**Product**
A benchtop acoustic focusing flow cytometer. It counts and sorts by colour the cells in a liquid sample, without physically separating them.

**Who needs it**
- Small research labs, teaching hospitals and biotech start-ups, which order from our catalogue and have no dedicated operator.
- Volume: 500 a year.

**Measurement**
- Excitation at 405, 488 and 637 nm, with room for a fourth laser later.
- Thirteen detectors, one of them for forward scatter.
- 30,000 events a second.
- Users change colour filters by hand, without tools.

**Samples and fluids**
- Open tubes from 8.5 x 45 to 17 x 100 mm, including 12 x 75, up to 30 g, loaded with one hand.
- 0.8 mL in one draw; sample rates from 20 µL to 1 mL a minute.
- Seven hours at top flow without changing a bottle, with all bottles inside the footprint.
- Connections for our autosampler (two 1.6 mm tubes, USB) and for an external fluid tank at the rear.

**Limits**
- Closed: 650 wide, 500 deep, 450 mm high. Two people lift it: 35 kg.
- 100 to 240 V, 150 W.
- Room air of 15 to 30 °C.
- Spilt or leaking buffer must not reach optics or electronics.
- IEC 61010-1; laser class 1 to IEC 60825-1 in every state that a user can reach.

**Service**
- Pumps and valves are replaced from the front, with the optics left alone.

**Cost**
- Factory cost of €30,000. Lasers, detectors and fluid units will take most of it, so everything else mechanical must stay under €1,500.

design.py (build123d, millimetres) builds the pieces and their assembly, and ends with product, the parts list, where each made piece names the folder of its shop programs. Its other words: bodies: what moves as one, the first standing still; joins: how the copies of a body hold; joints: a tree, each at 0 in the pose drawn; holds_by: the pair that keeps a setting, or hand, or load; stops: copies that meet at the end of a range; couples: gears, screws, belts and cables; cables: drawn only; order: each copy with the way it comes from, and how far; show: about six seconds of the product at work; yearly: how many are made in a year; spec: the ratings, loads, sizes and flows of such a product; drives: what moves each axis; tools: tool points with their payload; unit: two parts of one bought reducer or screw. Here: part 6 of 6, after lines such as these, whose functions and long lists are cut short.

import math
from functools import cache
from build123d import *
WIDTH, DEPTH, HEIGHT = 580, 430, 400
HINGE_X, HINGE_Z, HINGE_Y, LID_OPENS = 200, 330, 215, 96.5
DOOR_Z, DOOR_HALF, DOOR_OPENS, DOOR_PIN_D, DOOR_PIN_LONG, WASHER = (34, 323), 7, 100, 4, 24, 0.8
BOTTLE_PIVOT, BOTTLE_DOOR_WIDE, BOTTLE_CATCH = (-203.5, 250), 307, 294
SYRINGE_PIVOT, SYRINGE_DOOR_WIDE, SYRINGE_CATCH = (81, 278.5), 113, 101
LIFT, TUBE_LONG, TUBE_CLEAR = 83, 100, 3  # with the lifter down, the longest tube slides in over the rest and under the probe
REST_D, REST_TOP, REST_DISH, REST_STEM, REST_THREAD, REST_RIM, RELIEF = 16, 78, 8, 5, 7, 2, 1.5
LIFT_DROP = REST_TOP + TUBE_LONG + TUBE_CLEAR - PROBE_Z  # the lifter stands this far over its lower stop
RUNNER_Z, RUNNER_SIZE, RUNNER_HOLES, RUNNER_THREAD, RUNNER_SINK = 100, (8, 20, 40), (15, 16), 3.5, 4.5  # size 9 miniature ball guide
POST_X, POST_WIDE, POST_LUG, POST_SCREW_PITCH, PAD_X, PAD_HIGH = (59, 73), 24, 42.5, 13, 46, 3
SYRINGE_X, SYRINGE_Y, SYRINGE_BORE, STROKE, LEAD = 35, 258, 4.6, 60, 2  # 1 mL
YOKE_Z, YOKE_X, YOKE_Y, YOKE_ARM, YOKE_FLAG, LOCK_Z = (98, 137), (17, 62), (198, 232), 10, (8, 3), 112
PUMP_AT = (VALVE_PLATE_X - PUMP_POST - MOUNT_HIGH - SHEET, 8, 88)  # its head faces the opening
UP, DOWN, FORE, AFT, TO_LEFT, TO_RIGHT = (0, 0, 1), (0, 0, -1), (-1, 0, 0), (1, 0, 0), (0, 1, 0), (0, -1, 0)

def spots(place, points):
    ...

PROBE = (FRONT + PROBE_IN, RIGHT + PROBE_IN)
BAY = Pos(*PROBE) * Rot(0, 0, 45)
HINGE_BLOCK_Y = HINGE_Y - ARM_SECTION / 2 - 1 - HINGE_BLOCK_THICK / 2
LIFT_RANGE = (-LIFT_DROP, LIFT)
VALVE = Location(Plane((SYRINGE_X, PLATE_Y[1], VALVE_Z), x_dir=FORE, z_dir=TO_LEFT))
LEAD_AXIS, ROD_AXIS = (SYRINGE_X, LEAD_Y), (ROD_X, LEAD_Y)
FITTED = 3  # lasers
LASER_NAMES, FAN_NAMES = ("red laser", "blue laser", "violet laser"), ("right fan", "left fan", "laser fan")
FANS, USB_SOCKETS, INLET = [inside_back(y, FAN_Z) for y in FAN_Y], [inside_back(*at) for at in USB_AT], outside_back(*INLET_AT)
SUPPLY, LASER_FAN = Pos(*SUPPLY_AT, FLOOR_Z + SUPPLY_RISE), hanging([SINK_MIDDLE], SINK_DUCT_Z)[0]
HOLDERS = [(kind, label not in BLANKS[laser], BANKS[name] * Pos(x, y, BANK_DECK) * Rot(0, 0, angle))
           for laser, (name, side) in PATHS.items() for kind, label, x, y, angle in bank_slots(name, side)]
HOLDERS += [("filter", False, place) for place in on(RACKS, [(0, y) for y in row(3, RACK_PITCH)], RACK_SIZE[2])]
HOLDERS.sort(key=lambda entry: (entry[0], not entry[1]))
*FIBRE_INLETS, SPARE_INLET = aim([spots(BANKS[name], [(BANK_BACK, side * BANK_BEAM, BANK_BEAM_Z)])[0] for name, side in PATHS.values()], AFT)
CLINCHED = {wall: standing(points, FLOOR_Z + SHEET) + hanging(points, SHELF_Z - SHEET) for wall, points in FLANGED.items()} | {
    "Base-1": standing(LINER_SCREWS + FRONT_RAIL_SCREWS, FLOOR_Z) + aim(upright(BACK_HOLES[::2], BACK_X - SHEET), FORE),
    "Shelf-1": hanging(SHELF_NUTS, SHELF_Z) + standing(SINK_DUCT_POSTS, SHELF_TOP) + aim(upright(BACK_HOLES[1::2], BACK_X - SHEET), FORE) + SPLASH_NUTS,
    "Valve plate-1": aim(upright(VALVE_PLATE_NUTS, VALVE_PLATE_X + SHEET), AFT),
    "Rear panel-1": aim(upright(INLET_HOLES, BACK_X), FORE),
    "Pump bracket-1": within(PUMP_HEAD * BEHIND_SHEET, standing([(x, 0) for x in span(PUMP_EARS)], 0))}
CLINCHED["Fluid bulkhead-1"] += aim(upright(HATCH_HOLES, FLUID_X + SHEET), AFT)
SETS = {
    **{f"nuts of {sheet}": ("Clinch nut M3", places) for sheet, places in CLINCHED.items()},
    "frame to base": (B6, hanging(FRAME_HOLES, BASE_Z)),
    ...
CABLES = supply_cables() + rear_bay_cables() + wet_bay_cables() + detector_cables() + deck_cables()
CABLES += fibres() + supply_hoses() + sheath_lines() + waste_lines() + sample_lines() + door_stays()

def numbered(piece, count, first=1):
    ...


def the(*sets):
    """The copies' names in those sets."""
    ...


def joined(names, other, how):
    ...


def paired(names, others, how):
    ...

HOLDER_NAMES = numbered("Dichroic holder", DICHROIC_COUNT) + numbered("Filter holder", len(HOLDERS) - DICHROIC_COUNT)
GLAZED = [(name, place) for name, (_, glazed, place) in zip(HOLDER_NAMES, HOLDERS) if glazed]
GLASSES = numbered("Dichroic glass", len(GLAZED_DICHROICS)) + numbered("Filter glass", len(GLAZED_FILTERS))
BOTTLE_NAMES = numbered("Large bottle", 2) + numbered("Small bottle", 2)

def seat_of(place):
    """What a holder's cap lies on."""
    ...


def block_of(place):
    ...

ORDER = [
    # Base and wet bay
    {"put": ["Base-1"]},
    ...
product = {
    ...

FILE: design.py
    "joins": [
        *[[nut, sheet, "press"] for sheet in CLINCHED for nut in the(f"nuts of {sheet}")], ["Earth stud-4", "Rear panel-1", "press"],
        *joined(the("foot nuts") + numbered("Earth stud", 3), "Base-1", "press"),
        *joined(the("rear standoffs", "plate standoffs"), "Board bulkhead-1", "press"),
        *joined(the("driver standoffs", "lifter nuts"), "Shelf-1", "press"), *joined(the("duct nuts"), "Sink duct-1", "press"),
        *joined(the("dowels"), "Optical plate-1", "press"), *joined(["Attenuator-1", "Beam stop-1"], "Scatter detector-1", "glue"),
        *joined(the("shelf grommets", "laser grommets"), "Shelf-1", "snap"), *joined(the("tube grommets"), "Syringe plate-1", "snap"),
        *joined(the("board grommets"), "Board bulkhead-1", "snap"), *joined(the("fluid grommets"), "Fluid panel-1", "snap"),
        *joined(the("lower pins"), "Left rail-1", "glue"), *joined(the("upper pins"), "Surround-1", "glue"),
        *paired(the("door magnets", "hood magnets"), ["Bottle door-1", "Syringe door-1", "Laser hood-1", "Laser hood-1"], "glue"),
        *joined(the("lid magnets"), "Lid-1", "glue"), *joined(the("deck magnets"), "Surround-1", "glue"),
        ["Level pane-1", "Bottle door-1", "glue"], *paired(numbered("Door pull", 2), ["Bottle door-1", "Syringe door-1"], "glue"),
        ["Bezel-1", "Surround-1", "glue"], ["Status window-1", "Bezel-1", "glue"],
        ["Guard-1", "Bay ceiling-1", "glue"], ["Drip tray-1", "Tray bracket-1", "rests"],
        *paired(numbered("Torque housing", 2), numbered("Hinge block", 2), "press"),
        *paired(numbered("Torque shaft", 2), numbered("Hinge arm", 2), "press"),
        *joined(the("lifter pads"), "Lifter post-1", "glue"),
        ["Probe-1", "Probe holder-1", "glue"], ["Ferrule-1", "Probe-1", "crimp"],
        *joined(the("syringe pad"), "Bearing bracket-1", "glue"),
        *joined(numbered("Guide bush", 2), "Plunger yoke-1", "press"), ["Guide rod-1", "Motor bracket-1", "press"],
        ["Bearing outer ring-1", "Bearing bracket-1", "press"], ["Bearing inner ring-1", "Lead screw-1", "press"],
        *paired(["Sheath filter-1", "Sheath filter-2", "Reservoir-1", "Pulse damper-1"], numbered("Clip", 4), "clamp"),
        *paired(numbered("Vent filter", 3), ["Reservoir-1", *numbered("Sheath filter", 2)], "press"),
        *joined(["Bottle pan-1", "Leak tray-1", "Syringe tray-1"], "Base-1", "rests"),
        *joined(BOTTLE_NAMES, "Bottle pan-1", "rests"),
        *joined(["Sheath manifold-1", "Sample manifold-1", "Piezo element-1"], "Capillary-1", "glue"),
        *paired(GLASSES, dict(GLAZED), "glue"), *[[name, seat_of(place), "rests"] for name, (_, _, place) in zip(HOLDER_NAMES, HOLDERS)],
        *paired(numbered("Collimator", FITTED), map(block_of, FIBRE_INLETS), "glue"), *paired(the("plugs"), map(block_of, SETS["plugs"][1]), "press"),
    ],
    "joints": [
        {"name": "tube lifter", "type": "slide", "on": "chassis", "moves": "lifter", "at": list(spots(BAY, [(POST_X[0] - 3, 0, RUNNER_Z)])[0]),
         "axis": UP, "range": list(LIFT_RANGE), "holds_by": ["Spring plunger-1", "Guide rail-1"]},
        {"name": "syringe", "type": "slide", "on": "chassis", "moves": "plunger", "at": [*ROD_AXIS, LOCK_Z], "axis": DOWN, "range": [0, STROKE]},
        {"name": "lead screw", "type": "hinge", "on": "chassis", "moves": "lead screw", "at": [*LEAD_AXIS, YOKE_Z[1]], "axis": UP},
        {"name": "valve", "type": "hinge", "on": "chassis", "moves": "valve rotor", "at": list(VALVE.position), "axis": TO_LEFT},
        {"name": "sheath pump", "type": "hinge", "on": "chassis", "moves": "pump rotor", "at": PUMP_AT, "axis": FORE},
        {"name": "lid", "type": "hinge", "on": "chassis", "moves": "lid", "at": [HINGE_X, HINGE_BLOCK_Y, HINGE_Z],
         "axis": TO_LEFT, "range": [0, LID_OPENS], "holds_by": ["Torque shaft-1", "Torque housing-1"]},
        {"name": "bottle door", "type": "hinge", "on": "chassis", "moves": "bottle door",
         "at": [*BOTTLE_PIVOT, DOOR_Z[0]], "axis": DOWN, "range": [0, DOOR_OPENS], "holds_by": "hand"},
        {"name": "syringe door", "type": "hinge", "on": "chassis", "moves": "syringe door",
         "at": [*SYRINGE_PIVOT, DOOR_Z[0]], "axis": DOWN, "range": [0, DOOR_OPENS], "holds_by": "hand"},
        *[{"name": name, "type": "hinge", "on": "chassis", "moves": name, "at": list(fan.position), "axis": axis}
          for name, fan, axis in zip(FAN_NAMES, (*FANS, LASER_FAN), (FORE, FORE, DOWN))],
    ],
    "stops": [
        *[{"joint": "tube lifter", "at": at, "between": ["Lifter slider-1", pad]} for at, pad in zip(LIFT_RANGE, the("lifter pads"))],
        {"joint": "syringe", "at": 0, "between": ["Plunger yoke-1", "Motor bracket-1"]},
        {"joint": "syringe", "at": STROKE, "between": ["Plunger yoke-1", *the("syringe pad")]},
        {"joint": "lid", "at": 0, "between": ["Lid-1", "Surround-1"]}, {"joint": "lid", "at": LID_OPENS, "between": ["Hinge arm-1", "Hinge block-1"]},
        {"joint": "bottle door", "at": 0, "between": [the("door magnets")[0], "Side wall-2"]},
        # each door's stay comes taut as it reaches the panel and takes the load
        {"joint": "bottle door", "at": DOOR_OPENS, "between": ["Bottle door-1", "Left front panel-1"]},
        {"joint": "syringe door", "at": 0, "between": [the("door magnets")[1], "Fluid bulkhead-1"]},
        {"joint": "syringe door", "at": DOOR_OPENS, "between": ["Syringe door-1", "Left rear panel-1"]},  # likewise
    ],
    "couples": [{"follows": "lead screw", "drive": "syringe", "ratio": 360 / LEAD, "between": ["Lead screw-1", "Lead nut-1"], "unit": True}],
    "drives": [
        # 0.18 N m on a 2 mm lead at 30%; after the guide's friction 89 N are left at the plunger
        # Its full speed is for filling with rinse fluid; a sample is drawn at 4 mm/s
        {"joint": "syringe", "by": ["Syringe motor-1", "Lead screw-1"], "rated": 150, "peak": 250, "speed": 20, "brake": False},
        {"joint": "valve", "by": ["Stepper-1", "Stepper shaft-1"], "rated": 0.18, "peak": 0.35, "speed": 400, "brake": False},
        {"joint": "sheath pump", "by": ["Stepper-2", "Stepper shaft-2"], "rated": 0.2, "peak": 0.35, "speed": 660, "brake": False},
        *[{"joint": name, "by": [f"Fan frame-{k}", f"Fan rotor-{k}"], "rated": 0.004, "peak": 0.006, "speed": 18000}
          for k, name in enumerate(FAN_NAMES[:2], 1)],
        {"joint": "laser fan", "by": ["Laser fan frame-1", "Laser fan rotor-1"], "rated": 0.002, "peak": 0.003, "speed": 24000},
    ],
    "tools": [{"on": "Tube rest-1", "at": [*PROBE, REST_TOP], "payload_kg": 0.03}],
    # Rails: mains 100-240 V 1.5 A, inlet to supply; the inlet's earth has a stud of the base to itself, and supply and rear panel are
    # bonded at two others; 24 V 6.3 A, supply to controller,
    # where each branch has a fuse of 2 A or less; 5 V 1 A, for sensors and lamp board, and 3.3 V 0.3 A from the controller's converters.
    # The other boards make their own rails from 24 V.
    # Controller: three A4988 modules drive the syringe, valve and pump motors (1.2 A); the processor reads their encoders, whose index
    # homes the valve. Ten MOSFETs switch the eight solenoids (85 mA) and the fill and waste pumps (170 mA); the three fans run on 24 V.
    # A hub on the controller joins the processor and the autosampler's socket to the computer's.
    # The lasers (0.5 A each) take 24 V through a relay and a MOSFET in series, each held by one of the hood's two reeds.
    # Level, bubble, leak, pressure, home and lifter sensors run on 5 V into the processor, which stops the pumps on a leak, a clog
    # or a full waste bottle. The lid switch, on 5 V too, has it drop all detector gains while the lid is up.
    # Acquisition boards: eight current inputs each, with 5 V, a gain voltage and a 16-bit converter for each detector. Their gate arrays
    # share one clock and one trigger and measure the pulses; 35,000 events a second make 4.4 MB/s on the high-speed USB link.
    # Forward scatter comes through its attenuator to the first input, which has a second amplifier with gains from 1 to 128.
    # Capillary driver: 90 to 140 mW into the piezo element near 2.17 MHz; the controller follows the resonance by the current that is sent back.
    "cables": CABLES,
    "order": ORDER,
    "show": [
        {"move": {"tube lifter": -LIFT_DROP, "lid": 80, "bottle door": 90, "syringe door": 95}, "seconds": 1.2},
        {"move": {"tube lifter": LIFT}, "seconds": 1},
        {"light": True, "seconds": 0.2},
        {"move": {"syringe": STROKE, **dict.fromkeys(FAN_NAMES, 720)}, "seconds": 1.2, "steady": True},
        {"move": {"valve": 120}, "seconds": 0.5},
        {"move": {"syringe": 0, "sheath pump": 900, **dict.fromkeys(FAN_NAMES, 1620)}, "seconds": 1.5, "steady": True},
        {"move": {"tube lifter": 0, "valve": 0, "lid": 0, "bottle door": 0, "syringe door": 0}, "seconds": 1.2},
    ],
    "spec": {"size": [None, WIDTH, HEIGHT], "grams": 29000, "volts": 230, "watts": 150},
}
